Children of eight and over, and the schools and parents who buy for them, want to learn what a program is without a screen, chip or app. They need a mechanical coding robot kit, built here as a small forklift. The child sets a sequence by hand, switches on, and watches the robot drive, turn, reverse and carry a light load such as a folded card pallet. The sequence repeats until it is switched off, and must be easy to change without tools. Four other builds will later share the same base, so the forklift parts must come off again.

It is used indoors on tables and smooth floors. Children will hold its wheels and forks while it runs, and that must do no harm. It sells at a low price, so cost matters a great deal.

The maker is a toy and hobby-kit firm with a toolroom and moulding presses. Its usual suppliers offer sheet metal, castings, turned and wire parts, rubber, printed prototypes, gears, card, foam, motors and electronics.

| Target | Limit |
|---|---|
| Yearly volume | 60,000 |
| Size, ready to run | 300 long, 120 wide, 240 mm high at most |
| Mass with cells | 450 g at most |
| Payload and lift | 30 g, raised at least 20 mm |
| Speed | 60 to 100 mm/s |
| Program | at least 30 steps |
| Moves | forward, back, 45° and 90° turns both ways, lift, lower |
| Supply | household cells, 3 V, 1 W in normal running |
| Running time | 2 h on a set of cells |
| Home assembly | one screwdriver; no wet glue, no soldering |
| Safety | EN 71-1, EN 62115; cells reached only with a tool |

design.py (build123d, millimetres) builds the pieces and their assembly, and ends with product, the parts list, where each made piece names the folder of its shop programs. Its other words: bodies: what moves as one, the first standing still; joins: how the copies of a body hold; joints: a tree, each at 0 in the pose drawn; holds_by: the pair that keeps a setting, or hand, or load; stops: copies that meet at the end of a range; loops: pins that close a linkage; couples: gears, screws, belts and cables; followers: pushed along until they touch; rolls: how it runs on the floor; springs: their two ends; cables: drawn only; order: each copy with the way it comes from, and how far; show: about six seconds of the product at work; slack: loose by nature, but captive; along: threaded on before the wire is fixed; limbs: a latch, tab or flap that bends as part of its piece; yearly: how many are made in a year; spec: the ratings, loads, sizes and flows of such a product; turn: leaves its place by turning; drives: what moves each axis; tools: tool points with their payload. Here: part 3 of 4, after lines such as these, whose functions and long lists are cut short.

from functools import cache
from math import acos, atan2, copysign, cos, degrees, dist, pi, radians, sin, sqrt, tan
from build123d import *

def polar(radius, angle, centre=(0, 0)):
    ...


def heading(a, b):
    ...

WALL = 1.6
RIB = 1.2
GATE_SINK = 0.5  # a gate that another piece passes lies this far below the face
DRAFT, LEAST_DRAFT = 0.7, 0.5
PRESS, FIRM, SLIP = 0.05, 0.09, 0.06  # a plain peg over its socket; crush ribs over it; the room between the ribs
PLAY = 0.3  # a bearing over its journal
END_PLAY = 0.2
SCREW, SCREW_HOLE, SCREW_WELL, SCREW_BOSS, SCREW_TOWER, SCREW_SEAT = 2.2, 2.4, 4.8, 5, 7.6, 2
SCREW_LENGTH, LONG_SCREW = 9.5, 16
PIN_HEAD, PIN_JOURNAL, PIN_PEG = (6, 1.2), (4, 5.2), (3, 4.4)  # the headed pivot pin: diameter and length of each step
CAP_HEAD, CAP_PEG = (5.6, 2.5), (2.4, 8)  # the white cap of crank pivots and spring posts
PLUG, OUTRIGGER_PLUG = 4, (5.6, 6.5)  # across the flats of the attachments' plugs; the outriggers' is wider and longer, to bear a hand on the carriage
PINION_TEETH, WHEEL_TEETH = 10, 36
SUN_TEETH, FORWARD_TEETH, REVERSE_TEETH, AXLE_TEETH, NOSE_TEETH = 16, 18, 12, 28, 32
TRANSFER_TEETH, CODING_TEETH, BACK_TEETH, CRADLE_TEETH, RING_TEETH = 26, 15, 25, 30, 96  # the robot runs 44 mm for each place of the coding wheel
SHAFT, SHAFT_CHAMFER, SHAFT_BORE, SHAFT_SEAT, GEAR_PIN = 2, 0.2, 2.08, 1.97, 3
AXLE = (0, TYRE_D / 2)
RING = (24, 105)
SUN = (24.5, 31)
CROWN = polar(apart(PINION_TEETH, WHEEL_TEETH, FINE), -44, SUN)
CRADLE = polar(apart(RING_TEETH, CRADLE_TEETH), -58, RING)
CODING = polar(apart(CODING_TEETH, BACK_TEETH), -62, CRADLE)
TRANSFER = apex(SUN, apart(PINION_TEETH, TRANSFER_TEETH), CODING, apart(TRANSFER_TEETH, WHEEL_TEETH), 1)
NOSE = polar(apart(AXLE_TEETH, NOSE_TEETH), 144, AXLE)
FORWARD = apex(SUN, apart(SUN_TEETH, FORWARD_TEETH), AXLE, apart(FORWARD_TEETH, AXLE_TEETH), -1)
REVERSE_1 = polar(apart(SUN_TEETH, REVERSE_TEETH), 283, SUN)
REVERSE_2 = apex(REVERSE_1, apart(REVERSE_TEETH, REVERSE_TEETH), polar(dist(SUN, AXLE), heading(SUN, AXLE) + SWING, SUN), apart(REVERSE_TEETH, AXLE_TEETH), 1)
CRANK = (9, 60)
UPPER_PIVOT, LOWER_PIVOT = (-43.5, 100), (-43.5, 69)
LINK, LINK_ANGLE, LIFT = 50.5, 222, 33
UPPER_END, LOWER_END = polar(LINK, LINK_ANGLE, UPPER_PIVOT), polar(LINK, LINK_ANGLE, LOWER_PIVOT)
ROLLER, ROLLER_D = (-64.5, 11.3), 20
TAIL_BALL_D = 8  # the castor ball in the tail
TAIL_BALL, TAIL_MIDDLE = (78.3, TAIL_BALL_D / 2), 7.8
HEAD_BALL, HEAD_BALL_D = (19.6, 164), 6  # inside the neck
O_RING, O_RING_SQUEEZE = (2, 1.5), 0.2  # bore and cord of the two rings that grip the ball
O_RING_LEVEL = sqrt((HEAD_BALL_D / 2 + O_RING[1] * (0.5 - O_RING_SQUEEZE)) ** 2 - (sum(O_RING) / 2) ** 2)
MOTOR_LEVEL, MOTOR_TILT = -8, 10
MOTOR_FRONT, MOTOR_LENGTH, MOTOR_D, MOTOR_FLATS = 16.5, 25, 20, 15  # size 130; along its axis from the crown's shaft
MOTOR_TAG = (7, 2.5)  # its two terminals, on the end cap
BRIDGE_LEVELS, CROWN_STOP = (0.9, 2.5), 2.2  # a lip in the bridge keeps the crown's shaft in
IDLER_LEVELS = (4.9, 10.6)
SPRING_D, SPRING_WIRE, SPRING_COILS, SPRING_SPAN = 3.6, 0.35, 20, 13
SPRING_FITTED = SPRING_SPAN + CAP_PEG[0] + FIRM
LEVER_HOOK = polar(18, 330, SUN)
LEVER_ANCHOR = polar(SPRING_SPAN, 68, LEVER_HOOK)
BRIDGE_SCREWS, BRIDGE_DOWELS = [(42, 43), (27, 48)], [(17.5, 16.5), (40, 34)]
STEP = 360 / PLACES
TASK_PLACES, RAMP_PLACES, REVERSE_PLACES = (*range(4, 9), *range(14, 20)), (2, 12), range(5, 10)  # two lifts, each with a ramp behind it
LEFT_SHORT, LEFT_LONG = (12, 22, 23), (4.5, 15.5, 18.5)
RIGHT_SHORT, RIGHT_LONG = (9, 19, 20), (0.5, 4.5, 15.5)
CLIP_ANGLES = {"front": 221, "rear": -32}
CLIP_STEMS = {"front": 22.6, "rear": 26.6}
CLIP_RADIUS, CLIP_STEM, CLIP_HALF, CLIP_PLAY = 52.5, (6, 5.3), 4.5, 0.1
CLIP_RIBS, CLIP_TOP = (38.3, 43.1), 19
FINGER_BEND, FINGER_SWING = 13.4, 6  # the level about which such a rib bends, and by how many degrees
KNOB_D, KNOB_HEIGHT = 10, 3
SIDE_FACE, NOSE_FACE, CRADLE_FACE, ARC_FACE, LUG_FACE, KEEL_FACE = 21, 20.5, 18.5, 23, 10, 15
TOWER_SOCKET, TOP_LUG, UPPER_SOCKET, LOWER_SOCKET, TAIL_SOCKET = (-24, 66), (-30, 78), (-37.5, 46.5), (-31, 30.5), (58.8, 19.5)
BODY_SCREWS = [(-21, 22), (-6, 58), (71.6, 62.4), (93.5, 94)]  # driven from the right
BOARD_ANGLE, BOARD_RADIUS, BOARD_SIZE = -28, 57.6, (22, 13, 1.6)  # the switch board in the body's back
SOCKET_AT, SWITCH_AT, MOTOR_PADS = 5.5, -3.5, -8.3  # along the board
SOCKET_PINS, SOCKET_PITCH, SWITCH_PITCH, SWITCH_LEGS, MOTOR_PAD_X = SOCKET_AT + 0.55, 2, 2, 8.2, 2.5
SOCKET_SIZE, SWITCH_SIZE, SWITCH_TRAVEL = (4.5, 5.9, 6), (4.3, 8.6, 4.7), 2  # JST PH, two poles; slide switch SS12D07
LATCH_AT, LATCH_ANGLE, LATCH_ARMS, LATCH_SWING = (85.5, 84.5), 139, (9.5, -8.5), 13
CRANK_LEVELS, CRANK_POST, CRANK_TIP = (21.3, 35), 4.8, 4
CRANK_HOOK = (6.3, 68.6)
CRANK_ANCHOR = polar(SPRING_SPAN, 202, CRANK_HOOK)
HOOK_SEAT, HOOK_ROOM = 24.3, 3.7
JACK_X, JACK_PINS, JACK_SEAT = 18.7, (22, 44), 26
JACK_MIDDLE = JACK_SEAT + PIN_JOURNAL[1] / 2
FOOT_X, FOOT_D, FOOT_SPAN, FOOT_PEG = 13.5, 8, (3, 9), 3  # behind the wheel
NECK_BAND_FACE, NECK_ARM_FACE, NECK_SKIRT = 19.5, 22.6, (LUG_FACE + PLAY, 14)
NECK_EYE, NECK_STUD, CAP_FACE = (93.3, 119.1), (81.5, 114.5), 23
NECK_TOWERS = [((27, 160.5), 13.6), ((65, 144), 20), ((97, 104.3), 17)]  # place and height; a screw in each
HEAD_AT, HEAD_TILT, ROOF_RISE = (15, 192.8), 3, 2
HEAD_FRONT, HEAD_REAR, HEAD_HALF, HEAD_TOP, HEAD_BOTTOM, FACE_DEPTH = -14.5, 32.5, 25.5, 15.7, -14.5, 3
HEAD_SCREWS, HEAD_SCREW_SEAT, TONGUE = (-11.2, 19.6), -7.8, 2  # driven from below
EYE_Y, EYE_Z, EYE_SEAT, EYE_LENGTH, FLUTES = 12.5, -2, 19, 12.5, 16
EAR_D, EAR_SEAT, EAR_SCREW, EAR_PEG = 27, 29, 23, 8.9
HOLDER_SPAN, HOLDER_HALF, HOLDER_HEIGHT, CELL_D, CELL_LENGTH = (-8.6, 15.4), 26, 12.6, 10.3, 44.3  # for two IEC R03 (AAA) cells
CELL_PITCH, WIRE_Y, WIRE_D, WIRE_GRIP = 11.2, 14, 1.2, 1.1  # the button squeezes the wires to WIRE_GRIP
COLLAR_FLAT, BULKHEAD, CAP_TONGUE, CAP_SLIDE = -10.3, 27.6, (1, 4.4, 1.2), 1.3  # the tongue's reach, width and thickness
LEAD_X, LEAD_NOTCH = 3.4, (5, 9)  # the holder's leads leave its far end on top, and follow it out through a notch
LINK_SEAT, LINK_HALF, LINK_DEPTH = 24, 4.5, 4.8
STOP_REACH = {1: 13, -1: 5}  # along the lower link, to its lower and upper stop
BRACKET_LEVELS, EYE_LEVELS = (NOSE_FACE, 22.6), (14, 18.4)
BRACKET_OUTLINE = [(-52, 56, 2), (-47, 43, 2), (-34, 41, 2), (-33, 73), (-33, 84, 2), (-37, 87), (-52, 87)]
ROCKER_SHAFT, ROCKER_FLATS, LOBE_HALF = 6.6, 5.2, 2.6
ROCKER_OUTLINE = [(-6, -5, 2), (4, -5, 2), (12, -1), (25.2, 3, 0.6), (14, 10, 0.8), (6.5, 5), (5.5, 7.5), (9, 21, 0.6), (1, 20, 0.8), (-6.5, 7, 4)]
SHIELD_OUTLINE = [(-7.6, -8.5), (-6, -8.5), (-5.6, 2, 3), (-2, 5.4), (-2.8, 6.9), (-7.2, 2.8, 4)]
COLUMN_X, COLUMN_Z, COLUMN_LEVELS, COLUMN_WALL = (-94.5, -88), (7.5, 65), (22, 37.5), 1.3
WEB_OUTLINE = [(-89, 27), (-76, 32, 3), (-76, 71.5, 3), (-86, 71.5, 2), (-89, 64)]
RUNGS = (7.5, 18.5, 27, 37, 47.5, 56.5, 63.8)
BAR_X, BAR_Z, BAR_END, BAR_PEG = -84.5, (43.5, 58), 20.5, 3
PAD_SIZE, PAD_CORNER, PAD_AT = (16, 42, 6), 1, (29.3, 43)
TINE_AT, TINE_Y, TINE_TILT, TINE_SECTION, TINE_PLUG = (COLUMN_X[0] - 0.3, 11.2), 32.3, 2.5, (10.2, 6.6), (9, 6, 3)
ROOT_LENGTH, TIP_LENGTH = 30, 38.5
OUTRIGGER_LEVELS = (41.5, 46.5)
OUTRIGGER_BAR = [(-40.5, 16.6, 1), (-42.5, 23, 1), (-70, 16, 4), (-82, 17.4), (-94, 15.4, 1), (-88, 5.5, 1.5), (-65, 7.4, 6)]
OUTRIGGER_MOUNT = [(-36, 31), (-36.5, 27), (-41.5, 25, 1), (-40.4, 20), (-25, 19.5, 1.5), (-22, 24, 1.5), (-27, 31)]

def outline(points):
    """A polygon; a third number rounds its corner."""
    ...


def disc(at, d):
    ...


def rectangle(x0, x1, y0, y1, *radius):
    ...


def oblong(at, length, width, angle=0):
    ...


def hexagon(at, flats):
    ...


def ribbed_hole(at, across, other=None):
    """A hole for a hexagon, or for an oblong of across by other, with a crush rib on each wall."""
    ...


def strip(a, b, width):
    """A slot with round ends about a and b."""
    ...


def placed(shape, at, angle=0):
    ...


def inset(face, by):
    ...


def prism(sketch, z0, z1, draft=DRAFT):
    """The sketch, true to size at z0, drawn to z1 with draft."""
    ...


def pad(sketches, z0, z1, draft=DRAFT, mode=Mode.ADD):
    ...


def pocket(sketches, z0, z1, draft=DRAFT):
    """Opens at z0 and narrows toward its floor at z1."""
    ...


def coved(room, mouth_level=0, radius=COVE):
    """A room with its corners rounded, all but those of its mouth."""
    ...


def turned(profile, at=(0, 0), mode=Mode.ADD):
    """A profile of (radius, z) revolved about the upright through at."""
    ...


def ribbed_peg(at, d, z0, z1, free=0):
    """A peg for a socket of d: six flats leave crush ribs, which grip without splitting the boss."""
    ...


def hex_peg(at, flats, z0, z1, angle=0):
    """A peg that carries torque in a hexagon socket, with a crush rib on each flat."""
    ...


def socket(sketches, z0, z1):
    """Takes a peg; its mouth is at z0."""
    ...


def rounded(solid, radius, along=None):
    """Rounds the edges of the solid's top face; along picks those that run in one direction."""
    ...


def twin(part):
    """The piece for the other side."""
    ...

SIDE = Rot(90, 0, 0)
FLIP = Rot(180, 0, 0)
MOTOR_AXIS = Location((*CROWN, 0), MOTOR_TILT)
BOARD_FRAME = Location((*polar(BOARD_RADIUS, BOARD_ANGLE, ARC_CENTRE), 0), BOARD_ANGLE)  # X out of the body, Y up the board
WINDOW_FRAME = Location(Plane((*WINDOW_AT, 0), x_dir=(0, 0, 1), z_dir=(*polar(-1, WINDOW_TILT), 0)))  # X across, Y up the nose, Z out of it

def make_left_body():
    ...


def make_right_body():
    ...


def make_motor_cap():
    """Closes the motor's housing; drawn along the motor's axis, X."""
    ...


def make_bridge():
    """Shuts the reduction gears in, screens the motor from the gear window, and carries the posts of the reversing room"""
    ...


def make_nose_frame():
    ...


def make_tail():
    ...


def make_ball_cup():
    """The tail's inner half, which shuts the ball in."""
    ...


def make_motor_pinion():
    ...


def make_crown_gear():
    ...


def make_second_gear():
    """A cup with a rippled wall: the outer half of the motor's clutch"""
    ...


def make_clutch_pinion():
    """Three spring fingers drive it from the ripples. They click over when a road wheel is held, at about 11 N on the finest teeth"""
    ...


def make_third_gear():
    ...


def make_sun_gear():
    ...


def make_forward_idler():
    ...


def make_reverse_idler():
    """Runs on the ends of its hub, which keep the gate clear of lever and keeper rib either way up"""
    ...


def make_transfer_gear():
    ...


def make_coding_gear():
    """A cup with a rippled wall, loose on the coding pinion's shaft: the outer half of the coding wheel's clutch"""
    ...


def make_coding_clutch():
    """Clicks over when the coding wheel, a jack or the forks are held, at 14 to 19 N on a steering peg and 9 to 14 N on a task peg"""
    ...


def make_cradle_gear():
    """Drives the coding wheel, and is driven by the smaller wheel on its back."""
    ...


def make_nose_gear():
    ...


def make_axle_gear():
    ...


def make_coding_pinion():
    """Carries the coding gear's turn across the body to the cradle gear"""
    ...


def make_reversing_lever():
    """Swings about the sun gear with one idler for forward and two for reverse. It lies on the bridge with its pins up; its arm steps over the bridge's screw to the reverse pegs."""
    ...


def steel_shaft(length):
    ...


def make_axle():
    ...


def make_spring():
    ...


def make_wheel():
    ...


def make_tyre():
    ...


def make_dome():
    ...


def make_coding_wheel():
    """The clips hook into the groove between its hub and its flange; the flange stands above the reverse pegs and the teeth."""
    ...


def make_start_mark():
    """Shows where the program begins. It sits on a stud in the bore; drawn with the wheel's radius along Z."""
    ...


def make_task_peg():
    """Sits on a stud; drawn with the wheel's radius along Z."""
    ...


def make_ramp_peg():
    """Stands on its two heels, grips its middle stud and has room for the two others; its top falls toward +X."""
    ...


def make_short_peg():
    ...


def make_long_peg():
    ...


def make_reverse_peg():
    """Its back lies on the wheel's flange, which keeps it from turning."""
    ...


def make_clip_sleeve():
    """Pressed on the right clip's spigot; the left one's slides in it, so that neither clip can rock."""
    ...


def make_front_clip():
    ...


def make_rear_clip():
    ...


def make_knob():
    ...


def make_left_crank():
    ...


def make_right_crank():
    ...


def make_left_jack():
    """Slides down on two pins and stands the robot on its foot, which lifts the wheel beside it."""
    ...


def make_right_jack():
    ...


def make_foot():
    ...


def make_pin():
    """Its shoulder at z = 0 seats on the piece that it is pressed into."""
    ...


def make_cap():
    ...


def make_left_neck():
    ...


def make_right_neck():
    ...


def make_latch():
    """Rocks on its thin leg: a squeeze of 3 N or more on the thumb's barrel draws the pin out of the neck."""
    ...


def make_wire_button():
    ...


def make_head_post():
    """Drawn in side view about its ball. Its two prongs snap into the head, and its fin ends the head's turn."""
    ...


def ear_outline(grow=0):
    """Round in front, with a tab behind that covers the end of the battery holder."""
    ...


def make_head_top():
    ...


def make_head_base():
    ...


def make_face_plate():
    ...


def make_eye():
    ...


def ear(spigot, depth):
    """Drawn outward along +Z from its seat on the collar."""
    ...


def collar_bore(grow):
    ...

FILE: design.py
def cap_block():
    """It goes on CAP_SLIDE behind its place and slides forward, so that its tongue hooks into the collar opposite the screw."""
    (reach, width, _), depth = CAP_TONGUE, HOLDER_HALF + 0.1 - EAR_SEAT
    with BuildPart() as cap:
        add(ear(lambda grow: collar_bore(grow) & placed(ear_outline(grow), (-CAP_SLIDE, 0)), depth))
        pad(rectangle(COLLAR_FLAT - reach, COLLAR_FLAT + 1, -width / 2, width / 2), 0, depth, LEAST_DRAFT)
        pad(outline([(17, -8.2), (EAR_SCREW, -3.4), (EAR_SCREW, 3.4), (17, 8.2)]), 0, 2)
        pad(disc((EAR_SCREW, 0), 7.4), 0, 3)
        pad(disc((EAR_SCREW, 0), 7), 0, HEAD_HALF - EAR_SEAT)
        pocket(disc((EAR_SCREW, 0), SCREW_WELL), 3, HEAD_HALF + 1.6 - EAR_SEAT)
        pocket(disc((EAR_SCREW, 0), SCREW_HOLE), 0, -5, 0)
    return cap.part


def tongue_gap():
    """The room between the battery cap and its tongue."""
    _, width, thick = CAP_TONGUE
    gap = EAR_SEAT - HOLDER_HALF - 0.1 - thick
    return Solid.make_box(40, width + 0.4, gap, Plane((COLLAR_FLAT + 0.15 - 40, -width / 2 - 0.2, -gap)))


@cache
def make_battery_cap():
    with BuildPart() as cap:
        add(cap_block())
        add(tongue_gap(), mode=Mode.SUBTRACT)
    return cap.part


@cache
def make_ear():
    """Only trim: the bulkhead behind it shuts the cells in."""
    seat = BULKHEAD + 0.25 - EAR_SEAT
    with BuildPart() as cap:
        add(ear(collar_bore, seat))
        pad(disc((0, EAR_PEG), 3.6), 3, seat)
        ribbed_peg((0, EAR_PEG), CAP_PEG[0], seat, 23.6 - EAR_SEAT, 1)
    return cap.part


# Lift
def beside_link(angle, way):
    """Where a stop of 3 mm touches the lower link's edge when that link points along angle."""
    return polar(LINK_HALF + 1.5, angle + way * 90, polar(STOP_REACH[way], angle, LOWER_PIVOT))


@cache
def make_left_bracket():
    low, high = BRACKET_LEVELS
    with BuildPart() as bracket:
        # The arm leans inward to the rocker's eye
        arm = prism(outline([(-51, 85), (-38, 85), (-37.7, 100), (-49.3, 100)]), EYE_LEVELS[0], high)
        add(arm & Solid.extrude(Plane.YZ.offset(-60) * outline([(84, high - 3), (86, high - 3), (92, EYE_LEVELS[0]), (101, EYE_LEVELS[0]), (101, EYE_LEVELS[0] + 3), (93, EYE_LEVELS[0] + 3), (87, high), (84, high)]), (30, 0, 0)))
        pad(disc(UPPER_PIVOT, 12), *EYE_LEVELS)
        pad(outline(BRACKET_OUTLINE) + disc(TOP_LUG, 8) + rectangle(-35, TOP_LUG[0], 75, 81), high, low)
        pad(strip((-51, 57), (-51, 85.8), WALL), low, 12.5)
        # The latch frame of the other attachments, and the bumper
        pad(rectangle(-59, -51, 73, 86, 0.8), high - 1.5, high - 4.5)
        pocket(rectangle(-57, -53, 75, 84), high, high - 5)
        pad(outline([(-41.5, 53), (-41.5, 46), (-38.5, 42.5), (-34.5, 47), (-34.5, 53)]), high, 25.2)
        pocket(rectangle(-40, -36, 49.2, 51.6), low, 23.6)
        hex_peg(UPPER_SOCKET, PLUG, low, low - 5)
        ribbed_peg(TOP_LUG, PLUG, low, low - 5)
        # The lower link's seat and its two stops
        pad(disc(LOWER_PIVOT, 7), high, LINK_SEAT)
        pad(disc(LOWER_PIVOT, 6), low, LINK_SEAT - PIN_PEG[1] - 1.2)
        socket(disc(LOWER_PIVOT, PIN_PEG[0]), LINK_SEAT, LINK_SEAT - PIN_PEG[1] - 0.2)
        pad([disc(beside_link(LINK_ANGLE, 1), 3), disc(beside_link(LINK_ANGLE - LIFT, -1), 3)], high, LINK_SEAT + 2.6, LEAST_DRAFT)
        pocket(disc(UPPER_PIVOT, ROCKER_SHAFT + 0.25), *EYE_LEVELS, 0.5)
    return bracket.part


@cache
def make_right_bracket():
    return twin(make_left_bracket())


@cache
def make_rocker():
    """The task pegs press its rear lobe down; its shaft turns the upper links."""
    inside = EYE_LEVELS[0] - END_PLAY
    with BuildPart() as rocker:
        for way in (-1, 1):
            pad(outline(ROCKER_OUTLINE), 0, way * LOBE_HALF)
            pocket([outline([(8, 2.6), (8, -1), (19.5, 3.4), (14, 7.6)]), outline([(-1.5, 8), (3.6, 8), (6.6, 19), (2.2, 18.4)])], way * LOBE_HALF, way * 0.8, 0)
            pad(outline(SHIELD_OUTLINE), 0, way * inside)
            pad([disc((0, 0), ROCKER_SHAFT + 2), oblong((-4.5, 0), 4, RIB + 0.2)], 0, way * inside)
            pad(disc((0, 0), ROCKER_SHAFT), way * inside, way * (LINK_SEAT + END_PLAY), 0.5)
            hex_peg((0, 0), ROCKER_FLATS, way * (LINK_SEAT + END_PLAY), way * (LINK_SEAT + LINK_DEPTH), LINK_ANGLE)
            pocket(disc((0, 0), 3.2), way * (LINK_SEAT + LINK_DEPTH), way * 1, 0.5)
    return rocker.part


@cache
def make_collar():
    with BuildPart() as collar:
        turned([(3.4, 0), (4.7, 0), (4.7, 1.8), (5.9, 2.2), (5.9, 4, 0.5), (4.7, 4), (4.65, 5.2), (3.5, 5.2)])
        with Locations(Rot(0, 0, 125)):
            pocket(rectangle(4.75, 7, -1.6, 1.6), 5.2, 0, 0)
    return collar.part


def link(keel, ribs, studs):
    """A ribbed channel from its rear pivot along X, open outward."""
    low, high = LINK_SEAT + END_PLAY, LINK_SEAT + END_PLAY + LINK_DEPTH
    shape = strip((0, 0), (LINK, 0), 2 * LINK_HALF) + outline(keel)
    with BuildPart() as bar:
        pad(shape, low, high - 1)
        keep = [disc((x, 0), 7) for x in (0, LINK)] + [strip(a, b, RIB) for a, b in ribs]
        inside = strip((0, 0), (LINK, 0), 2 * (LINK_HALF - RIB)) + inset(outline([corner[:2] for corner in keel]), RIB)
        pocket([f for f in (inside - keep).faces() if f.area > 4], high - 1, low + WALL, 0)
        pad([disc((x, 0), 7.2) for x in (0, LINK)] + [disc((x, 0), 4.6) for x in studs], low + WALL, high)
        pocket([disc((x, 0), 2.6) for x in studs], high, low)
        pocket(disc((LINK, 0), PIN_JOURNAL[0] + PLAY), high, low, 0.5)
    return bar.part


@cache
def make_left_upper_link():
    with BuildPart() as bar:
        add(link([(-2, 2), (25, 3), (17, 9.2, 2), (2, 9.2, 1), (-5, 10, 0.5)], [((0, 3.9), (23, 3.9))], (15, 40.5)))
        pocket(hexagon((0, 0), ROCKER_FLATS), LINK_SEAT, LINK_SEAT + 6, 0)
    return bar.part


@cache
def make_right_upper_link():
    return twin(make_left_upper_link())


@cache
def make_left_lower_link():
    with BuildPart() as bar:
        add(link([(23, -3), (33, -11, 2), (44, -11, 2), (LINK + 1, -3)], [((17, 3.5), (33.5, -10)), ((30, -3.9), (48, -3.9))], (11, 37.5)))
        pocket(disc((0, 0), PIN_JOURNAL[0] + PLAY), LINK_SEAT + END_PLAY + LINK_DEPTH, LINK_SEAT, 0.5)
    return bar.part


@cache
def make_right_lower_link():
    return twin(make_left_lower_link())


@cache
def make_left_upright():
    (front, rear), (low, high) = COLUMN_X, COLUMN_LEVELS
    with BuildPart() as upright:
        pad(rectangle(front, rear, *COLUMN_Z), low, high)
        pad(outline(WEB_OUTLINE), low, LINK_SEAT - END_PLAY)
        fillet(upright.edges(Select.NEW).group_by(Axis.Z)[-1].sort_by(SortBy.LENGTH)[-1], COLUMN_WALL / 2)
        cells = [outline([(front + COLUMN_WALL, a + RIB), (rear - COLUMN_WALL, a + RIB + k % 2), (rear - COLUMN_WALL, b + (k + 1) % 2 * (b < 60)), (front + COLUMN_WALL, b)]) for k, (a, b) in enumerate(zip(RUNGS, RUNGS[1:]))]
        for face, way in ((low, -1), (high, 1)):
            add([coved(prism(cell, face, (low + high + way * WALL) / 2), face, COLUMN_WALL / 2) for cell in cells], mode=Mode.SUBTRACT)
        pad([disc(at, 6.4) for at in (UPPER_END, LOWER_END)], low, LINK_SEAT)
        pad([disc(at, 5.6) for at in (UPPER_END, LOWER_END)], low, LINK_SEAT - PIN_PEG[1])
        socket([disc(at, PIN_PEG[0]) for at in (UPPER_END, LOWER_END)], LINK_SEAT, LINK_SEAT - PIN_PEG[1])
        pad([oblong((BAR_X, z), BAR_PEG + 2.6, BAR_PEG + 2.6) for z in BAR_Z], low, BAR_END)
        pocket([ribbed_hole((BAR_X, z), BAR_PEG, BAR_PEG) for z in BAR_Z], BAR_END, LINK_SEAT, 0)
        length, width, thick = TINE_PLUG
        for way in (-1, 1):
            pad(placed(rectangle(-length, 1.2, -(thick + FIRM) / 2, (thick + FIRM) / 2), TINE_AT, -TINE_TILT), TINE_Y, TINE_Y + way * width / 2, LEAST_DRAFT)
    return upright.part


@cache
def make_right_upright():
    return twin(make_left_upright())


@cache
def make_crossbars():
    """Drawn with the robot's z along Y and its front along Z."""
    back = -BAR_PEG / 2
    with BuildPart() as bars:
        for z in BAR_Z:
            pad(rectangle(-BAR_END, BAR_END, z - 4, z + 4), back, back + 4.4)
            pocket([rectangle(way * 1, way * (BAR_END - 2), z - 2.6, z + 2.6) for way in (-1, 1)], back, back + 2.9, 0)
            pad([rectangle(way * (BAR_END - 1), way * (LINK_SEAT - 0.4), z - BAR_PEG / 2, z + BAR_PEG / 2) for way in (-1, 1)], back, -back, 0)
        pad([rectangle(x - 1.5, x + 1.5, BAR_Z[0] + 3, BAR_Z[1] - 3) for x in (-12, 12)], back, back + 2.5)
    return bars.part


@cache
def make_pad():
    with BuildPart() as sponge:
        with BuildSketch():
            RectangleRounded(*PAD_SIZE[:2], PAD_CORNER)
        extrude(amount=PAD_SIZE[2])
    return sponge.part


def tine_sockets():
    length, width, thick = TINE_PLUG
    return [Solid.make_box(30, width - PRESS, thick, Plane((x, (PRESS - width) / 2, -thick / 2))) for x in (-length - 0.3, length + 0.3 - ROOT_LENGTH - 30)]


def tine_block():
    """Drawn from its rear end toward -X, with Z up."""
    width, height = TINE_SECTION
    with BuildPart() as root:
        pad(rectangle(-ROOT_LENGTH, 0, -width / 2, width / 2, 0.6), -height / 2, height / 2)
        pad([rectangle(-18, -13.5, way * 3.5, way * (width / 2 + 0.7)) for way in (-1, 1)], -height / 2, -0.6)
        pocket([oblong((-2.6 - 2.3 * k, way * width / 2), 1.1, 1.2) for k in range(4) for way in (-1, 1)], -height / 2, 1.8, 0.5)
        pocket(rectangle(-19, -11, -3.4, 3.4), -height / 2, height / 2 - WALL)
        pocket([rectangle(x - 2.5, x + 2.5, -2, 2) for x in (-23.5, -6.5)], height / 2, height / 2 - 0.7, 0)
    return root.part


@cache
def make_tine_root():
    with BuildPart() as root:
        add(tine_block())
        add(tine_sockets(), mode=Mode.SUBTRACT)
    return root.part


@cache
def make_tine_tip():
    """Drawn in side view from its shoulder toward -X."""
    (width, height), (length, plug, thick) = TINE_SECTION, TINE_PLUG
    top = height / 2
    with BuildPart() as tip:
        for way in (-1, 1):
            pad(outline([(-0.05, -top), (-0.05, top), (-TIP_LENGTH, top + 0.1, 0.4), (-TIP_LENGTH, top - 1.5, 0.4), (-14, -top + 1)]), 0, way * width / 2)
            pocket(outline([(-1.6, 1.4 - top), (-1.6, top - 1.4), (-23, top - 1.4), (-23, top - 2.6), (-13.5, 2.3 - top)]), way * width / 2, way * 0.8)
            pad(rectangle(-1, length - GATE_SINK, -(thick + FIRM) / 2, (thick + FIRM) / 2), 0, way * plug / 2, LEAST_DRAFT)  # its end carries the gate
    return tip.part


@cache
def make_left_outrigger():
    low, high = OUTRIGGER_LEVELS
    with BuildPart() as leg:
        pad(outline(OUTRIGGER_MOUNT), NOSE_FACE, NOSE_FACE + 4.4)
        pad(disc(LOWER_SOCKET, 9), NOSE_FACE, NOSE_FACE + 5.5)
        pocket(disc(LOWER_SOCKET, 5.4), NOSE_FACE + 5.5, NOSE_FACE + WALL)
        hex_peg(LOWER_SOCKET, OUTRIGGER_PLUG[0], NOSE_FACE, NOSE_FACE - OUTRIGGER_PLUG[1])
        pocket(disc(LOWER_SOCKET, 2.2), NOSE_FACE + WALL, NOSE_FACE - OUTRIGGER_PLUG[1] + WALL)
        pad(outline(OUTRIGGER_BAR), low, high)
        add(prism(outline([(-45, 23.4), (-43, 16.2), (-36, 17, 1), (-36.6, 23.4, 1)]), NOSE_FACE, high) & prism(outline([(-43.6, 25), (-40.8, 15), (-30, 15), (-30, 25)]), high, NOSE_FACE))
        pad(outline([(-82, 17.3), (-93.8, 15.3), (-88, 6), (-80, 6.8)]), low, low - 3)
        pad(strip((-84.5, 16.5), (-84.5, 18), 3.4), low - 3, low + 1.4)
        pocket(disc((-39.1, 19.6), 2.6), NOSE_FACE, high - WALL, 0.5)
        pocket(outline([(-44.5, 17.1), (-45, 20.8), (-59, 17.2), (-59, 11.4)]), low, high - WALL)
        pocket(outline([(-71, 14.2), (-82, 15.4), (-91.3, 14), (-87.2, 7.4), (-71, 8.6)]), low - 3, high - WALL)
        pocket(disc(ROLLER, PIN_JOURNAL[0] + PLAY), high, low, 0.5)
    return leg.part


@cache
def make_right_outrigger():
    return twin(make_left_outrigger())


@cache
def make_roller():
    """Drawn inward from the face on which its pin seats."""
    rim = ROLLER_D / 2
    with BuildPart() as roller:
        turned([(0, 0), (3.3, 0), (3.4, -3), (rim - 1.7, -3), (rim - 1.6, -1.4), (rim - 0.1, -1.4, 0.6), (rim, -3.8), (rim - 0.1, -6.2, 0.6), (rim - 1.6, -6.2), (rim - 1.7, -4.6), (3.4, -4.6), (3.3, -6.2), (0, -6.2)])
        socket(disc((0, 0), PIN_PEG[0]), 0, -6.2)
    return roller.part


# Bought parts and the board
@cache
def make_motor():
    """Size 130, with its shaft along +Z from the front face."""
    with BuildPart() as motor:
        pad(disc((0, 0), MOTOR_D) & oblong((0, 0), MOTOR_D + 1, MOTOR_FLATS), 0, -MOTOR_LENGTH, 0)
        pad(disc((0, 0), 6), 0, 1.6, 0)
        pad(disc((0, 0), 10), -MOTOR_LENGTH, -MOTOR_LENGTH - 2, 0)
        pad([oblong((MOTOR_TAG[0], way * MOTOR_TAG[1]), 2.6, 0.3) for way in (-1, 1)], -MOTOR_LENGTH, -MOTOR_LENGTH - 1.6, 0)
        pocket(disc((0, 0), SHAFT + 0.06), 1.6, -MOTOR_LENGTH, 0)
        pocket(disc((0, 0), 12.6), -3, -18, 0)
    return motor.part


@cache
def make_armature():
    with BuildPart() as rotor:
        pad(disc((0, 0), SHAFT), -MOTOR_LENGTH + 0.1, 9.3, 0)
        pad(disc((0, 0), 12), -3.1, -17.9, 0)
    return rotor.part


@cache
def make_holder():
    """The cells lie along Y, in troughs that end at the faces of its spring contacts"""
    middle, (front, rear) = sum(HOLDER_SPAN) / 2, HOLDER_SPAN
    with BuildPart() as holder:
        pad(rectangle(front, rear, -HOLDER_HALF, HOLDER_HALF, 1), -HOLDER_HEIGHT / 2, HOLDER_HEIGHT / 2, 0)
        for way in (-1, 1):
            add(Solid.make_cylinder(CELL_D / 2 + 0.25, CELL_LENGTH, Plane((middle + way * CELL_PITCH / 2, -CELL_LENGTH / 2, 0), z_dir=(0, 1, 0))), mode=Mode.SUBTRACT)
            pocket(oblong((middle + way * CELL_PITCH / 2, 0), CELL_D + 0.5, CELL_LENGTH), 0, HOLDER_HEIGHT, 0)
    return holder.part


@cache
def make_cell():
    with BuildPart() as cell:
        turned([(0, 0), (CELL_D / 2, 0, 0.4), (CELL_D / 2, 43.1, 0.4), (1.85, 43.1), (1.85, CELL_LENGTH), (0, CELL_LENGTH)])
    return cell.part


def tapping_screw(length):
    with BuildPart() as screw:
        turned([(0, -length), (0.2, -length), (SCREW / 2, 1.76 - length), (SCREW / 2, 0), (2.1, 0), (2.1, 1.06), (1.4, 1.83), (0, 1.83)])
        pocket([oblong((0, 0), 2.2, 0.5, angle) for angle in (0, 90)], 2, 0.8, 0)
    return screw.part


@cache
def make_screw():
    return tapping_screw(SCREW_LENGTH)


@cache
def make_long_screw():
    return tapping_screw(LONG_SCREW)


@cache
def make_tail_ball():
    with BuildPart() as ball:
        Sphere(TAIL_BALL_D / 2)
    return ball.part


@cache
def make_o_ring():
    with BuildPart() as ring:
        Torus(sum(O_RING) / 2, O_RING[1] / 2)
    return ring.part


@cache
def make_board():
    """Its X runs across the body, its Y up it, and its parts stand toward the body's back."""
    length, width, thick = BOARD_SIZE
    with BuildPart() as board:
        pad(oblong((0, 0), width, length), 0, thick, 0)
        holes = [((SOCKET_PITCH / 2, SOCKET_PINS), 0.75), ((SWITCH_PITCH, SWITCH_AT), 0.8), ((SWITCH_LEGS / 2, SWITCH_AT), 1.5), ((MOTOR_PAD_X, MOTOR_PADS), 0.6)]
        pocket([disc((way * x, y), d) for (x, y), d in holes for way in (-1, 1)] + [disc((0, SWITCH_AT), 0.8)], 0, thick, 0)
    return board.part


@cache
def make_socket():
    depth, width, height = SOCKET_SIZE
    with BuildPart() as header:
        pad(oblong((0, 0), width, depth), 0, height, 0)
        pocket(oblong((0, 0), width - 1, depth - 1), height, 1.5, 0)
    return header.part


@cache
def make_plug():
    depth, width, height = SOCKET_SIZE
    with BuildPart() as plug:
        pad(oblong((0, 0), width - 0.96, depth - 0.96), 1.5, height, 0)
        pad(oblong((0, 0), width, depth), height, height + 2, 0)
        pocket([disc((x, 0), 1.4) for x in (-1, 1)], height + 2, 3, 0)
    return plug.part


@cache
def make_switch():
    depth, width, height = SWITCH_SIZE
    with BuildPart() as case:
        pad(oblong((0, 0), width, depth), 0, height, 0)
        pocket(oblong((0, 0), 4 + SWITCH_TRAVEL, 3.1), 1.5, height - 0.6, 0)
        pocket(oblong((0, 0), 2.2 + SWITCH_TRAVEL, 2.1), height - 0.7, height, 0)
    return case.part


@cache
def make_slider():
    height = SWITCH_SIZE[2]
    with BuildPart() as slider:
        pad(oblong((0, 0), 4, 3), 1.55, height - 0.65, 0)
        pad(oblong((0, 0), 2, 2), height - 0.7, height + 4, 0)
    return slider.part


@cache
def make_switch_cap():
    with BuildPart() as cap:
        add(rounded(prism(oblong((0, 0), 5.4, 4.2), 0, 5, 1), 0.6))
        pocket(ribbed_hole((0, 0), 2, 2), 0, 3.7, 0)
    return cap.part


# Where things stand
def at(place, angle=0, level=0):
    """A place in side view, level mm toward the robot's left."""
    return SIDE * Location((*place, level), angle)


def meshing(centre, teeth, mate, mate_teeth, mate_angle):
    """The angle at which a gear stands so that it meshes with its mate."""
    line = heading(mate, centre)
    return line + 180 + (180 + (line - mate_angle) * mate_teeth) / teeth


def between(a, b, level):
    """A spring's place, from the far side of the post at a to the far side of the post at b."""
    return SIDE * Location(Plane((*polar((SPRING_SPAN - SPRING_FITTED) / 2, heading(a, b), a), level), z_dir=(*polar(1, heading(a, b)), 0)))


def point(place, level=0):
    return [place[0], -level, place[1]]


def spot(frame, *local):
    return list((frame * Location(local)).position)


CRADLE_TURN = meshing(CRADLE, CRADLE_TEETH, RING, RING_TEETH, 0)
CODING_TURN = meshing(CODING, CODING_TEETH, CRADLE, BACK_TEETH, CRADLE_TURN)
TRANSFER_TURN = meshing(TRANSFER, TRANSFER_TEETH, CODING, WHEEL_TEETH, CODING_TURN)
SUN_TURN = meshing(SUN, PINION_TEETH, TRANSFER, TRANSFER_TEETH, TRANSFER_TURN)
THIRD_TURN = meshing(CROWN, PINION_TEETH, SUN, WHEEL_TEETH, SUN_TURN)
SECOND_TURN = meshing(SUN, PINION_TEETH, CROWN, WHEEL_TEETH, THIRD_TURN)
CROWN_TURN = meshing(CROWN, PINION_TEETH, SUN, WHEEL_TEETH, SECOND_TURN)
MOTOR_TURN = 90 + (180 + (MOTOR_TILT - CROWN_TURN) * WHEEL_TEETH) / PINION_TEETH
FORWARD_TURN = meshing(FORWARD, FORWARD_TEETH, SUN, SUN_TEETH, SUN_TURN)
AXLE_TURN = meshing(AXLE, AXLE_TEETH, FORWARD, FORWARD_TEETH, FORWARD_TURN)
NOSE_TURN = meshing(NOSE, NOSE_TEETH, AXLE, AXLE_TEETH, AXLE_TURN)
REVERSE_1_TURN = meshing(REVERSE_1, REVERSE_TEETH, SUN, SUN_TEETH, SUN_TURN)
REVERSE_2_TURN = meshing(REVERSE_2, REVERSE_TEETH, REVERSE_1, REVERSE_TEETH, REVERSE_1_TURN)
WHEEL_TURN = AXLE_TURN - 60 * round(AXLE_TURN / 60)

SIDES = (Location(), FLIP)  # left, right
MOTOR = SIDE * MOTOR_AXIS * Location(Plane((MOTOR_FRONT, 0, MOTOR_LEVEL), x_dir=(0, 1, 0), z_dir=(-1, 0, 0)))
BOARD = SIDE * BOARD_FRAME * Location(Plane((0, 0, 0), x_dir=(0, 0, -1), z_dir=(1, 0, 0)))
HEAD = Location((HEAD_AT[0], 0, HEAD_AT[1])) * Rot(0, HEAD_TILT, 0)
FACE = HEAD * Location(Plane((HEAD_FRONT, 0, 0), x_dir=(0, -1, 0), z_dir=(-1, 0, 0)))
FRONT = Location(Plane((0, 0, 0), x_dir=(0, -1, 0), z_dir=(-1, 0, 0)))
TINES = [Location((TINE_AT[0], side * TINE_Y, TINE_AT[1])) * Rot(0, TINE_TILT, 0) for side in (-1, 1)]
CLIPS = [(at(RING, angle) * side, CLIP_STEMS[end]) for end, angle in CLIP_ANGLES.items() for side in SIDES]
RADIAL = Location(Plane((0, 0, 0), x_dir=(0, -1, 0), z_dir=(1, 0, 0)))  # a stud's peg, with its X against the wheel's turn
SHAFT_LEVEL = 1.2 - SIDE_FACE
SUN_SHAFT, CROWN_SHAFT = 2 * SIDE_FACE - 2.6, CROWN_STOP - 0.1 - SHAFT_LEVEL
SPRING_LEVEL, LEVER_SPRING_LEVEL = HOOK_SEAT + HOOK_ROOM / 2, sum(IDLER_LEVELS) / 2


@cache
def make_sun_shaft():
    return steel_shaft(SUN_SHAFT)


@cache
def make_crown_shaft():
    return steel_shaft(CROWN_SHAFT)


def pair(place, level, angle=0):
    """The same place on the left and on the right, facing outward."""
    return [at(place, angle) * side * Pos(0, 0, level) for side in SIDES]


if __name__ == "__main__":
    assembly = Compound(children=[
        SIDE * make_right_body(),  # Right body-1
        SIDE * make_left_body(),  # Left body-1
        SIDE * make_bridge(),  # Gear bridge-1
        SIDE * MOTOR_AXIS * Pos(0, 0, MOTOR_LEVEL) * make_motor_cap(),  # Motor cap-1
        SIDE * WINDOW_FRAME * make_nose_frame(),  # Nose frame-1
        SIDE * make_tail(),  # Tail-1
        SIDE * make_ball_cup(),  # Ball cup-1
        at(TAIL_BALL, 0, TAIL_MIDDLE) * make_tail_ball(),  # Tail ball-1
        *[at(place, 0, -SCREW_SEAT) * FLIP * make_screw() for place in BODY_SCREWS],  # Body screw
        *[at(place, 0, BRIDGE_LEVELS[1]) * make_screw() for place in BRIDGE_SCREWS],  # Bridge screw
        MOTOR * make_motor(),  # Motor-1
        MOTOR * make_armature(),  # Armature-1
        MOTOR * Location((0, 0, 4.8), MOTOR_TURN) * make_motor_pinion(),  # Motor pinion-1
        at(SUN, 0, SHAFT_LEVEL) * make_sun_shaft(),  # Sun shaft-1
        at(CROWN, 0, SHAFT_LEVEL) * make_crown_shaft(),  # Crown shaft-1
        at(CROWN, CROWN_TURN) * make_crown_gear(),  # Crown gear-1
        at(SUN, SECOND_TURN) * make_second_gear(),  # Second gear-1
        at(SUN, SECOND_TURN) * make_clutch_pinion(),  # Clutch pinion-1
        at(CROWN, THIRD_TURN) * make_third_gear(),  # Third gear-1
        at(SUN, SUN_TURN) * make_sun_gear(),  # Sun gear-1
        SIDE * make_reversing_lever(),  # Reversing lever-1
        between(LEVER_HOOK, LEVER_ANCHOR, LEVER_SPRING_LEVEL) * make_spring(),  # Spring-1
        at(FORWARD, FORWARD_TURN) * make_forward_idler(),  # Forward idler-1
        at(REVERSE_1, REVERSE_1_TURN) * make_reverse_idler(),  # Reverse idler-1

        at(REVERSE_2, REVERSE_2_TURN) * make_reverse_idler(),  # Reverse idler-2
        at(AXLE, AXLE_TURN) * make_axle_gear(),  # Axle gear-1
        at(AXLE, AXLE_TURN) * make_axle(),  # Axle-1
        at(NOSE, NOSE_TURN) * make_nose_gear(),  # Nose gear-1
        at(TRANSFER, TRANSFER_TURN) * make_transfer_gear(),  # Transfer gear-1
        at(CODING, CODING_TURN) * make_coding_gear(),  # Coding gear-1
        at(CODING, CODING_TURN) * make_coding_clutch(),  # Coding clutch-1
        at(CODING, CODING_TURN) * make_coding_pinion(),  # Coding pinion-1
        at(CRADLE, CRADLE_TURN) * make_cradle_gear(),  # Cradle gear-1
        *[place * make_wheel() for place in pair(AXLE, 0, WHEEL_TURN)],  # Wheel
        *[place * make_tyre() for place in pair(AXLE, 0, WHEEL_TURN)],  # Tyre
        *[place * make_dome() for place in pair(AXLE, 0, WHEEL_TURN)],  # Dome
        BOARD * Pos(0, 0, -BOARD_SIZE[2]) * make_board(),  # Board-1
        BOARD * Pos(0, SOCKET_AT, 0) * make_socket(),  # Socket-1
        BOARD * Pos(0, SOCKET_AT, 0) * make_plug(),  # Plug-1
        BOARD * Pos(0, SWITCH_AT, 0) * make_switch(),  # Switch-1
        BOARD * Pos(SWITCH_TRAVEL / -2, SWITCH_AT, 0) * make_slider(),  # Switch slider-1
        BOARD * Pos(SWITCH_TRAVEL / -2, SWITCH_AT, SWITCH_SIZE[2] + 0.3) * make_switch_cap(),  # Switch cap-1
        *[place * make_front_clip() for place, _ in CLIPS[:2]],  # Front clip
        *[place * make_rear_clip() for place, _ in CLIPS[2:]],  # Rear clip
        *[place * Pos(CLIP_RADIUS, 0, stem) * make_knob() for place, stem in CLIPS],  # Knob
        *[place * Pos(CLIP_RADIUS, 0, stem + KNOB_HEIGHT) * make_screw() for place, stem in CLIPS],  # Knob screw
        *[place * Pos(CLIP_RADIUS, 0, 0) * make_clip_sleeve() for place, _ in CLIPS[::2]],  # Clip sleeve
        at(RING) * make_coding_wheel(),  # Coding wheel-1
        at(RING) * RADIAL * make_start_mark(),  # Start mark-1
        *[at(RING, k * STEP) * RADIAL * make_task_peg() for k in TASK_PLACES],  # Task peg
        *[at(RING, k * STEP) * RADIAL * make_ramp_peg() for k in RAMP_PLACES],  # Ramp peg
        *[at(RING, k * STEP) * make_reverse_peg() for k in REVERSE_PLACES],  # Reverse peg
        *[at(RING, k * STEP) * side * make_short_peg() for side, places in zip(SIDES, (LEFT_SHORT, RIGHT_SHORT)) for k in places],  # Short peg
        *[at(RING, k * STEP) * side * make_long_peg() for side, places in zip(SIDES, (LEFT_LONG, RIGHT_LONG)) for k in places],  # Long peg
        SIDE * make_left_crank(),  # Left crank-1
        SIDE * make_right_crank(),  # Right crank-1
        SIDE * make_left_jack(),  # Left jack-1
        SIDE * make_right_jack(),  # Right jack-1
        *[Location((FOOT_X, side * JACK_MIDDLE, 0)) * make_foot() for side in (-1, 1)],  # Foot
        *[place * make_pin() for z in JACK_PINS for place in pair((JACK_X, z), JACK_SEAT)],  # Jack pin
        *[place * make_cap() for place in pair(CRANK, CRANK_LEVELS[1] + END_PLAY)],  # Crank cap
        *[place * make_cap() for post in (CRANK_HOOK, CRANK_ANCHOR) for place in pair(post, HOOK_SEAT + HOOK_ROOM)],  # Spring post
        *[between(CRANK_HOOK, CRANK_ANCHOR, side * SPRING_LEVEL) * make_spring() for side in (1, -1)],  # Spring
        SIDE * make_left_neck(),  # Left neck-1
        SIDE * make_right_neck(),  # Right neck-1
        *[at(place, 0, SCREW_SEAT) * make_screw() for place, _ in NECK_TOWERS],  # Neck screw
        *[place * make_latch() for place in pair(LATCH_AT, 0, LATCH_ANGLE)],  # Latch
        pair(NECK_TOWERS[1][0], NECK_TOWERS[1][1] + WIRE_GRIP, 30)[1] * make_wire_button(),  # Wire button-1
        at(HEAD_BALL, -HEAD_TILT) * make_head_post(),  # Head post-1
        *[place * make_o_ring() for place in pair(HEAD_BALL, O_RING_LEVEL)],  # O-ring
        HEAD * make_head_base(),  # Head base-1
        HEAD * make_head_top(),  # Head top-1
        FACE * make_face_plate(),  # Face plate-1
        *[FACE * Pos(side * EYE_Y, EYE_Z, FACE_DEPTH) * make_eye() for side in (1, -1)],  # Eye
        HEAD * SIDE * Pos(0, 0, EAR_SEAT) * make_battery_cap(),  # Battery cap-1
        HEAD * SIDE * FLIP * Pos(0, 0, EAR_SEAT) * make_ear(),  # Ear-1
        *[HEAD * Pos(x, 0, HEAD_SCREW_SEAT) * FLIP * make_long_screw() for x in HEAD_SCREWS],  # Head screw
        HEAD * SIDE * Pos(EAR_SCREW, 0, HEAD_HALF + 1.6) * make_screw(),  # Cap screw-1
        HEAD * make_holder(),  # Battery holder-1
        *[HEAD * Pos(sum(HOLDER_SPAN) / 2 + way * CELL_PITCH / 2, way * CELL_LENGTH / 2, 0) * Rot(way * 90, 0, 0) * make_cell() for way in (-1, 1)],  # Cell
        SIDE * make_left_bracket(),  # Left bracket-1
        SIDE * make_right_bracket(),  # Right bracket-1
        at(UPPER_PIVOT) * make_rocker(),  # Rocker-1
        *[place * make_collar() for place in pair(UPPER_PIVOT, EYE_LEVELS[1] + 2 * END_PLAY)],  # Collar
        at(UPPER_PIVOT, LINK_ANGLE) * make_left_upper_link(),  # Left upper link-1
        at(UPPER_PIVOT, LINK_ANGLE) * make_right_upper_link(),  # Right upper link-1
        at(LOWER_PIVOT, LINK_ANGLE) * make_left_lower_link(),  # Left lower link-1
        at(LOWER_PIVOT, LINK_ANGLE) * make_right_lower_link(),  # Right lower link-1
        *[place * make_pin() for place in pair(LOWER_PIVOT, LINK_SEAT)],  # Bracket pin
        *[place * make_pin() for end in (UPPER_END, LOWER_END) for place in pair(end, LINK_SEAT)],  # Carriage pin
        SIDE * make_left_upright(),  # Left upright-1
        SIDE * make_right_upright(),  # Right upright-1
        Pos(BAR_X, 0, 0) * FRONT * make_crossbars(),  # Crossbars-1
        *[Pos(COLUMN_X[0], side * PAD_AT[0], PAD_AT[1]) * FRONT * make_pad() for side in (-1, 1)],  # Pad
        *[place * make_tine_root() for place in TINES],  # Tine root
        *[place * Pos(-ROOT_LENGTH, 0, 0) * SIDE * make_tine_tip() for place in TINES],  # Tine tip
        SIDE * make_left_outrigger(),  # Left outrigger-1
        SIDE * make_right_outrigger(),  # Right outrigger-1
        *[place * make_roller() for place in pair(ROLLER, OUTRIGGER_LEVELS[0] - 0.1)],  # Roller
        *[place * make_pin() for place in pair(ROLLER, OUTRIGGER_LEVELS[0] - 0.1)],  # Roller pin
    ])

TEAL, GREY, BLACK, WHITE, ORANGE, YELLOW = "#14a58f plastic", "#4a4a4c plastic", "#1e1e20 plastic", "#f4f4f2 plastic", "#e8591a plastic", "#f0c010 plastic"
ACETAL = "acetal (POM)"
MOULDINGS = [
    ("ABS", TEAL, ["Right body", "Left body", "Gear bridge", "Motor cap", "Tail", "Ball cup", "Head top", "Wire button", "Start mark"]),
    ("ABS", GREY, ["Nose frame", "Wheel", "Left crank", "Right crank", "Left jack", "Right jack", "Left neck", "Right neck", "Head base", "Face plate", "Left bracket", "Right bracket", "Tine tip", "Left outrigger", "Right outrigger", "Jack pin", "Bracket pin"]),
    ("ABS", WHITE, ["Dome", "Front clip", "Rear clip", "Crank cap", "Spring post", "Switch cap", "Battery cap", "Ear", "Rocker", "Left upper link", "Right upper link", "Left lower link", "Right lower link", "Carriage pin", "Left upright", "Right upright", "Crossbars"]),
    ("ABS", ORANGE, ["Knob", "Clip sleeve", "Task peg", "Ramp peg", "Reverse peg", "Short peg", "Long peg", "Eye", "Collar", "Tine root", "Roller", "Roller pin"]),
    ("ABS", YELLOW, ["Coding wheel"]),
    ("PP", ORANGE, ["Latch"]),
    ("TPE", ORANGE, ["Tyre", "Foot"]),
    (ACETAL, WHITE, ["Motor pinion"]),
    ("PA6", BLACK, ["Crown gear", "Third gear", "Reverse idler", "Transfer gear", "Coding pinion"]),
    (ACETAL, YELLOW, ["Second gear", "Clutch pinion"]),
    (ACETAL, GREY, ["Head post"]),
    (ACETAL, BLACK, ["Cradle gear", "Axle gear", "Reversing lever"]),
    (ACETAL, ORANGE, ["Sun gear", "Coding gear", "Coding clutch"]),
    ("PA6", ORANGE, ["Forward idler", "Nose gear"]),
]
SHARED = {"Jack pin": "pin", "Bracket pin": "pin", "Carriage pin": "pin", "Roller pin": "pin", "Crank cap": "cap", "Spring post": "cap", "Gear bridge": "bridge"}
MOTOR_NAME, SWITCH_NAME = "DC motor size 130, 3 V 1 W, 9000 rpm", "slide switch SS12D07, 0.5 A 50 V DC"
pieces = {name: {"folder": SHARED.get(name, name.lower().replace(" ", "_")), "material": material, "finish": finish} for material, finish, names in MOULDINGS for name in names}
pieces |= {name: {"bought": f"TAPPING {SCREW}x{SCREW_LENGTH}", "finish": "zinc steel"} for name in ("Body screw", "Bridge screw", "Knob screw", "Neck screw", "Cap screw")}
pieces |= {
    "Head screw": {"bought": f"TAPPING {SCREW}x{LONG_SCREW}", "finish": "zinc steel"},
    "Sun shaft": {"folder": "sun_shaft", "material": "stainless steel 304", "finish": "stainless steel"},
    "Crown shaft": {"folder": "crown_shaft", "material": "stainless steel 304", "finish": "stainless steel"},
    "Axle": {"folder": "axle", "material": "stainless steel 303", "finish": "stainless steel"},
    "Spring": {"folder": "spring", "material": "stainless steel 304", "finish": "stainless steel"},
    "Pad": {"folder": "pad", "material": "foam", "finish": "#6e6e70 foam"},
    "Board": {"folder": "board", "material": "FR4", "finish": "green"},
    "Tail ball": {"bought": f"BALL {TAIL_BALL_D}", "finish": "chrome"},
    "O-ring": {"bought": f"ORING {O_RING[0]}x{O_RING[1]}", "finish": "black rubber"},
    "Cell": {"bought": "CELL AAA", "finish": "#3c9a2a paint", "grams": 11.5},
    "Motor": {"bought": MOTOR_NAME, "material": "steel", "finish": "zinc steel", "grams": 12},
    "Armature": {"bought": MOTOR_NAME, "material": "steel", "finish": "steel", "grams": 6},
    "Battery holder": {"bought": "battery holder 2 x AAA in series, 3 V, with spring contacts and leads", "material": "PP", "finish": BLACK, "grams": 5},
    "Socket": {"bought": "connector socket JST B2B-PH-K, 2 A", "material": "PA6", "finish": WHITE, "grams": 0.2},
    "Plug": {"bought": "connector plug JST PHR-2, 2 A", "material": "PA6", "finish": WHITE, "grams": 0.1},
    "Switch": {"bought": SWITCH_NAME, "material": "steel", "finish": "zinc steel", "grams": 0.4},
    "Switch slider": {"bought": SWITCH_NAME, "material": "PA6", "finish": BLACK, "grams": 0.1},
}

LEFT, RIGHT, UP, DOWN = [0, -1, 0], [0, 1, 0], [0, 0, 1], [0, 0, -1]
HANDS = [("left", "Left", 1, LEFT, RIGHT), ("right", "Right", 2, RIGHT, LEFT)]  # with the number of that side's copies, and the ways out and in
CLIP_NAMES = [(f"{hand} {end} clip", f"{end.title()} clip-{n}", 2 * k + n, Hand, out, angle) for k, (end, angle) in enumerate(CLIP_ANGLES.items()) for hand, Hand, n, out, _ in HANDS]
CLIP_BODIES = {body: [name, f"Knob-{k}", f"Knob screw-{k}", *[f"Clip sleeve-{k // 2}"] * (Hand == "Right")] for body, name, k, Hand, *_ in CLIP_NAMES}


def copies(name, count):
    return [f"{name}-{k + 1}" for k in range(count)]


def hinge(name, place, level=0, on="frame", axis=LEFT, **more):
    """A hinge across the robot that moves the body of the same name."""
    return {"name": name, "type": "hinge", "on": on, "moves": name, "at": point(place, level), "axis": axis, **more}


def mesh(follows, drive, teeth, driving_teeth, *between):
    return {"follows": follows, "drive": drive, "ratio": -driving_teeth / teeth, "between": list(between)}


def put(names, way=None, travel=45, **more):
    return {"put": [names] if isinstance(names, str) else names, **({"from": list(way), "travel": travel} if way else {}), **more}


def group(name, *steps):
    return {"group": name, "steps": list(steps)}


def along(frame, *local):
    return [round(b - a, 6) for a, b in zip(spot(frame, 0, 0, 0), spot(frame, *local))]


def clip_fingers(body, name, k):
    """The two sprung ribs of a clip."""
    place, (front, rear) = CLIPS[k - 1][0], CLIP_RIBS
    return [{"name": f"{body} {end} finger", "of": name, "box": [[front - 0.2, way * CLIP_HALF - 1.5, FINGER_BEND], [rear + 0.2, way * CLIP_HALF + 1.5, CLIP_TOP + 1]],
             "at": spot(place, (front + rear) / 2, way * (CLIP_HALF - 0.5), FINGER_BEND), "axis": along(place, way, 0, 0), "range": [0, FINGER_SWING]} for end, way in (("first", 1), ("second", -1))]


def clip_steps(Hand):
    return [step for _, name, k, owner, out, _ in CLIP_NAMES if owner == Hand for step in (put(name, [-v for v in out]), put(f"Knob-{k}", out), put(f"Knob screw-{k}", out))]


def spring(copy, bodies, posts, level):
    place = between(*posts, level)
    return {"copy": copy, "from": [bodies[0], spot(place, 0, 0, 0)], "to": [bodies[1], spot(place, 0, 0, SPRING_FITTED)]}


def battery_lead(way, colour):
    """A loop under the head's roof lets the holder be drawn out. Then down the neck's right side, under the button beside its peg, and in a bow to the plug."""
    shift, (button, tower_top), roof, grip = way * 0.65, NECK_TOWERS[1], HOLDER_HEIGHT / 2 + 4, -WIRE_GRIP / 2
    return {"d": WIRE_D, "finish": colour, "through": [
        ["head", spot(HEAD, LEAD_X + shift, HOLDER_HALF - 3.2, HOLDER_HEIGHT / 2), along(HEAD, 0, 0, 1)],
        ["head", spot(HEAD, LEAD_X + shift, HOLDER_HALF - 7.2, roof), along(HEAD, 0, -1, 0)],
        ["head", spot(HEAD, LEAD_X + shift, 0, roof), along(HEAD, 0, -1, 0)],
        ["head", spot(HEAD, LEAD_X + 5, shift - 5, roof), along(HEAD, 1, 0, 0)],
        ["head", spot(HEAD, LEAD_X + 10 - shift, 0, roof), along(HEAD, 0, 1, 0)],
        ["head", spot(HEAD, LEAD_X + 10 - shift, WIRE_Y - 5, roof), along(HEAD, 0, 1, 0)],
        ["head", spot(HEAD, LEAD_X + 15, WIRE_Y + shift, roof - 1), along(HEAD, 1, 0, -0.5)],
        ["head", spot(HEAD, HEAD_REAR - 2.2, WIRE_Y + shift, grip), along(HEAD, 1, 0, 0)],
        ["head", spot(HEAD, HEAD_REAR + 1, WIRE_Y + shift, grip), along(HEAD, 1, 0, 0)],
        ["head", spot(HEAD, HEAD_REAR + 6.5, WIRE_Y + 2 + shift, -7), along(HEAD, 0, 0.3, -1)],
        ["neck", point((48 + shift, 172), -25), [-0.4, 0.3, -1]],
        ["neck", point((46 + shift, 160 + shift), -25.5), [0.3, -0.1, -1]],
        *(["neck", point(polar(run, -45, polar(2.9 * way, 45, button)), -tower_top - WIRE_GRIP / 2), [0.7, 0, -0.7]] for run in (-4, 4)),
        ["neck", point((77 + shift, 124), -NECK_ARM_FACE - 1.4), [0.1, 0, -1]],
        ["neck", point((77.5 + shift, 113), -NECK_ARM_FACE - 1.4), [0.1, 0, -1]],
        ["neck", point((90, 102.5 + shift), -CAP_FACE - 1.2), [1, 0, -0.15]],
        ["frame", point((104 + shift, 92), -CAP_FACE - 1.5), [0.45, -0.15, -1]],
        ["frame", point((107.5 + shift, 74), -11), [-0.05, -0.7, -1]],
        ["frame", spot(BOARD, way, SOCKET_AT, SOCKET_SIZE[2] + 2), along(BOARD, 0, 0, -1)],
        ["frame", spot(BOARD, way, SOCKET_AT, 3.2), along(BOARD, 0, 0, -1)]]}


def motor_lead(way, colour):
    up, across = MOTOR_TAG
    return {"d": 1, "finish": colour, "through": [
        ["frame", spot(BOARD, -way * MOTOR_PAD_X, MOTOR_PADS, -BOARD_SIZE[2]), along(BOARD, 0, 0, -1)],
        ["frame", point((74.5, 55), -2 - way * 2.5), [-0.3, 0.3, -1]],
        ["frame", spot(MOTOR, 14, -way * across, -MOTOR_LENGTH - 0.9), along(MOTOR, -1, 0, 0)],
        ["frame", spot(MOTOR, up + 1.3, -way * across, -MOTOR_LENGTH - 0.9), along(MOTOR, -1, 0, 0)]]}


CLIP_FINGERS = {body: clip_fingers(body, name, k) for body, name, k, *_ in CLIP_NAMES}
PEGS = {"Task peg": len(TASK_PLACES), "Ramp peg": len(RAMP_PLACES), "Reverse peg": len(REVERSE_PLACES), "Short peg": len(LEFT_SHORT + RIGHT_SHORT), "Long peg": len(LEFT_LONG + RIGHT_LONG)}
STUD_PEGS = [*zip(copies("Task peg", PEGS["Task peg"]), TASK_PLACES), *zip(copies("Ramp peg", PEGS["Ramp peg"]), RAMP_PLACES)]
SHORT_PEGS, LONG_PEGS = copies("Short peg", PEGS["Short peg"]), copies("Long peg", PEGS["Long peg"])
STEERING_PEGS = {"left": SHORT_PEGS[:len(LEFT_SHORT)] + LONG_PEGS[:len(LEFT_LONG)], "right": SHORT_PEGS[len(LEFT_SHORT):] + LONG_PEGS[len(LEFT_LONG):]}
ALL_PEGS = [copy for name, count in PEGS.items() for copy in copies(name, count)]
REDUCTION = (WHEEL_TEETH / PINION_TEETH) ** 4
RING_RATIO = REDUCTION * WHEEL_TEETH / PINION_TEETH * BACK_TEETH / CODING_TEETH * RING_TEETH / CRADLE_TEETH
MOTOR_RPM, MOTOR_TORQUE = 9000, 0.0005  # N m at 0.3 A
CODING_SLIP = 0.24  # N m: the most that the coding clutch passes
MESH_YIELD = 0.9  # the share of the torque that each pair of gears passes on

product = {
    "name": "Mechanical coding robot, forklift build",
    "yearly": 60000,
    "pieces": pieces,
    "bodies": {
        "frame": ["Right body-1"],
        "rotor": ["Armature-1", "Motor pinion-1"],
        "crown gear": ["Crown gear-1"],
        "second gear": ["Second gear-1", "Clutch pinion-1"],
        "third gear": ["Third gear-1"],
        "sun gear": ["Sun gear-1"],
        "reversing lever": ["Reversing lever-1"],
        "forward idler": ["Forward idler-1"],
        "first reverse idler": ["Reverse idler-1"],
        "second reverse idler": ["Reverse idler-2"],
        "axle": ["Axle-1", "Axle gear-1", *copies("Wheel", 2), *copies("Tyre", 2), *copies("Dome", 2)],
        "nose gear": ["Nose gear-1"],
        "transfer gear": ["Transfer gear-1"],
        "coding gear": ["Coding pinion-1", "Coding gear-1", "Coding clutch-1"],
        "cradle gear": ["Cradle gear-1"],
        "coding wheel": ["Coding wheel-1", "Start mark-1", *ALL_PEGS],
        **CLIP_BODIES,
        **{f"{hand} crank": [f"{Hand} crank-1", f"Spring post-{n}"] for hand, Hand, n, *_ in HANDS},
        **{f"{hand} jack": [f"{Hand} jack-1", f"Foot-{n}"] for hand, Hand, n, *_ in HANDS},
        "lift": ["Rocker-1", "Left upper link-1", "Right upper link-1", *copies("Collar", 2)],
        **{f"{hand} lower link": [f"{Hand} lower link-1"] for hand, Hand, *_ in HANDS},
        "carriage": ["Crossbars-1", "Left upright-1", "Right upright-1", *copies("Carriage pin", 4), *copies("Pad", 2), *copies("Tine root", 2), *copies("Tine tip", 2)],
        **{f"{hand} roller": [f"Roller-{n}", f"Roller pin-{n}"] for hand, _, n, *_ in HANDS},
        "tail ball": ["Tail ball-1"],
        "neck": ["Right neck-1", "Left neck-1", *copies("Neck screw", 3), *copies("O-ring", 2), "Wire button-1"],
        "head": ["Head base-1", "Head top-1", "Head post-1", "Face plate-1", *copies("Eye", 2), "Ear-1", "Battery cap-1", "Cap screw-1", *copies("Head screw", 2), "Battery holder-1", *copies("Cell", 2)],
        "switch": ["Switch slider-1", "Switch cap-1"],
    },
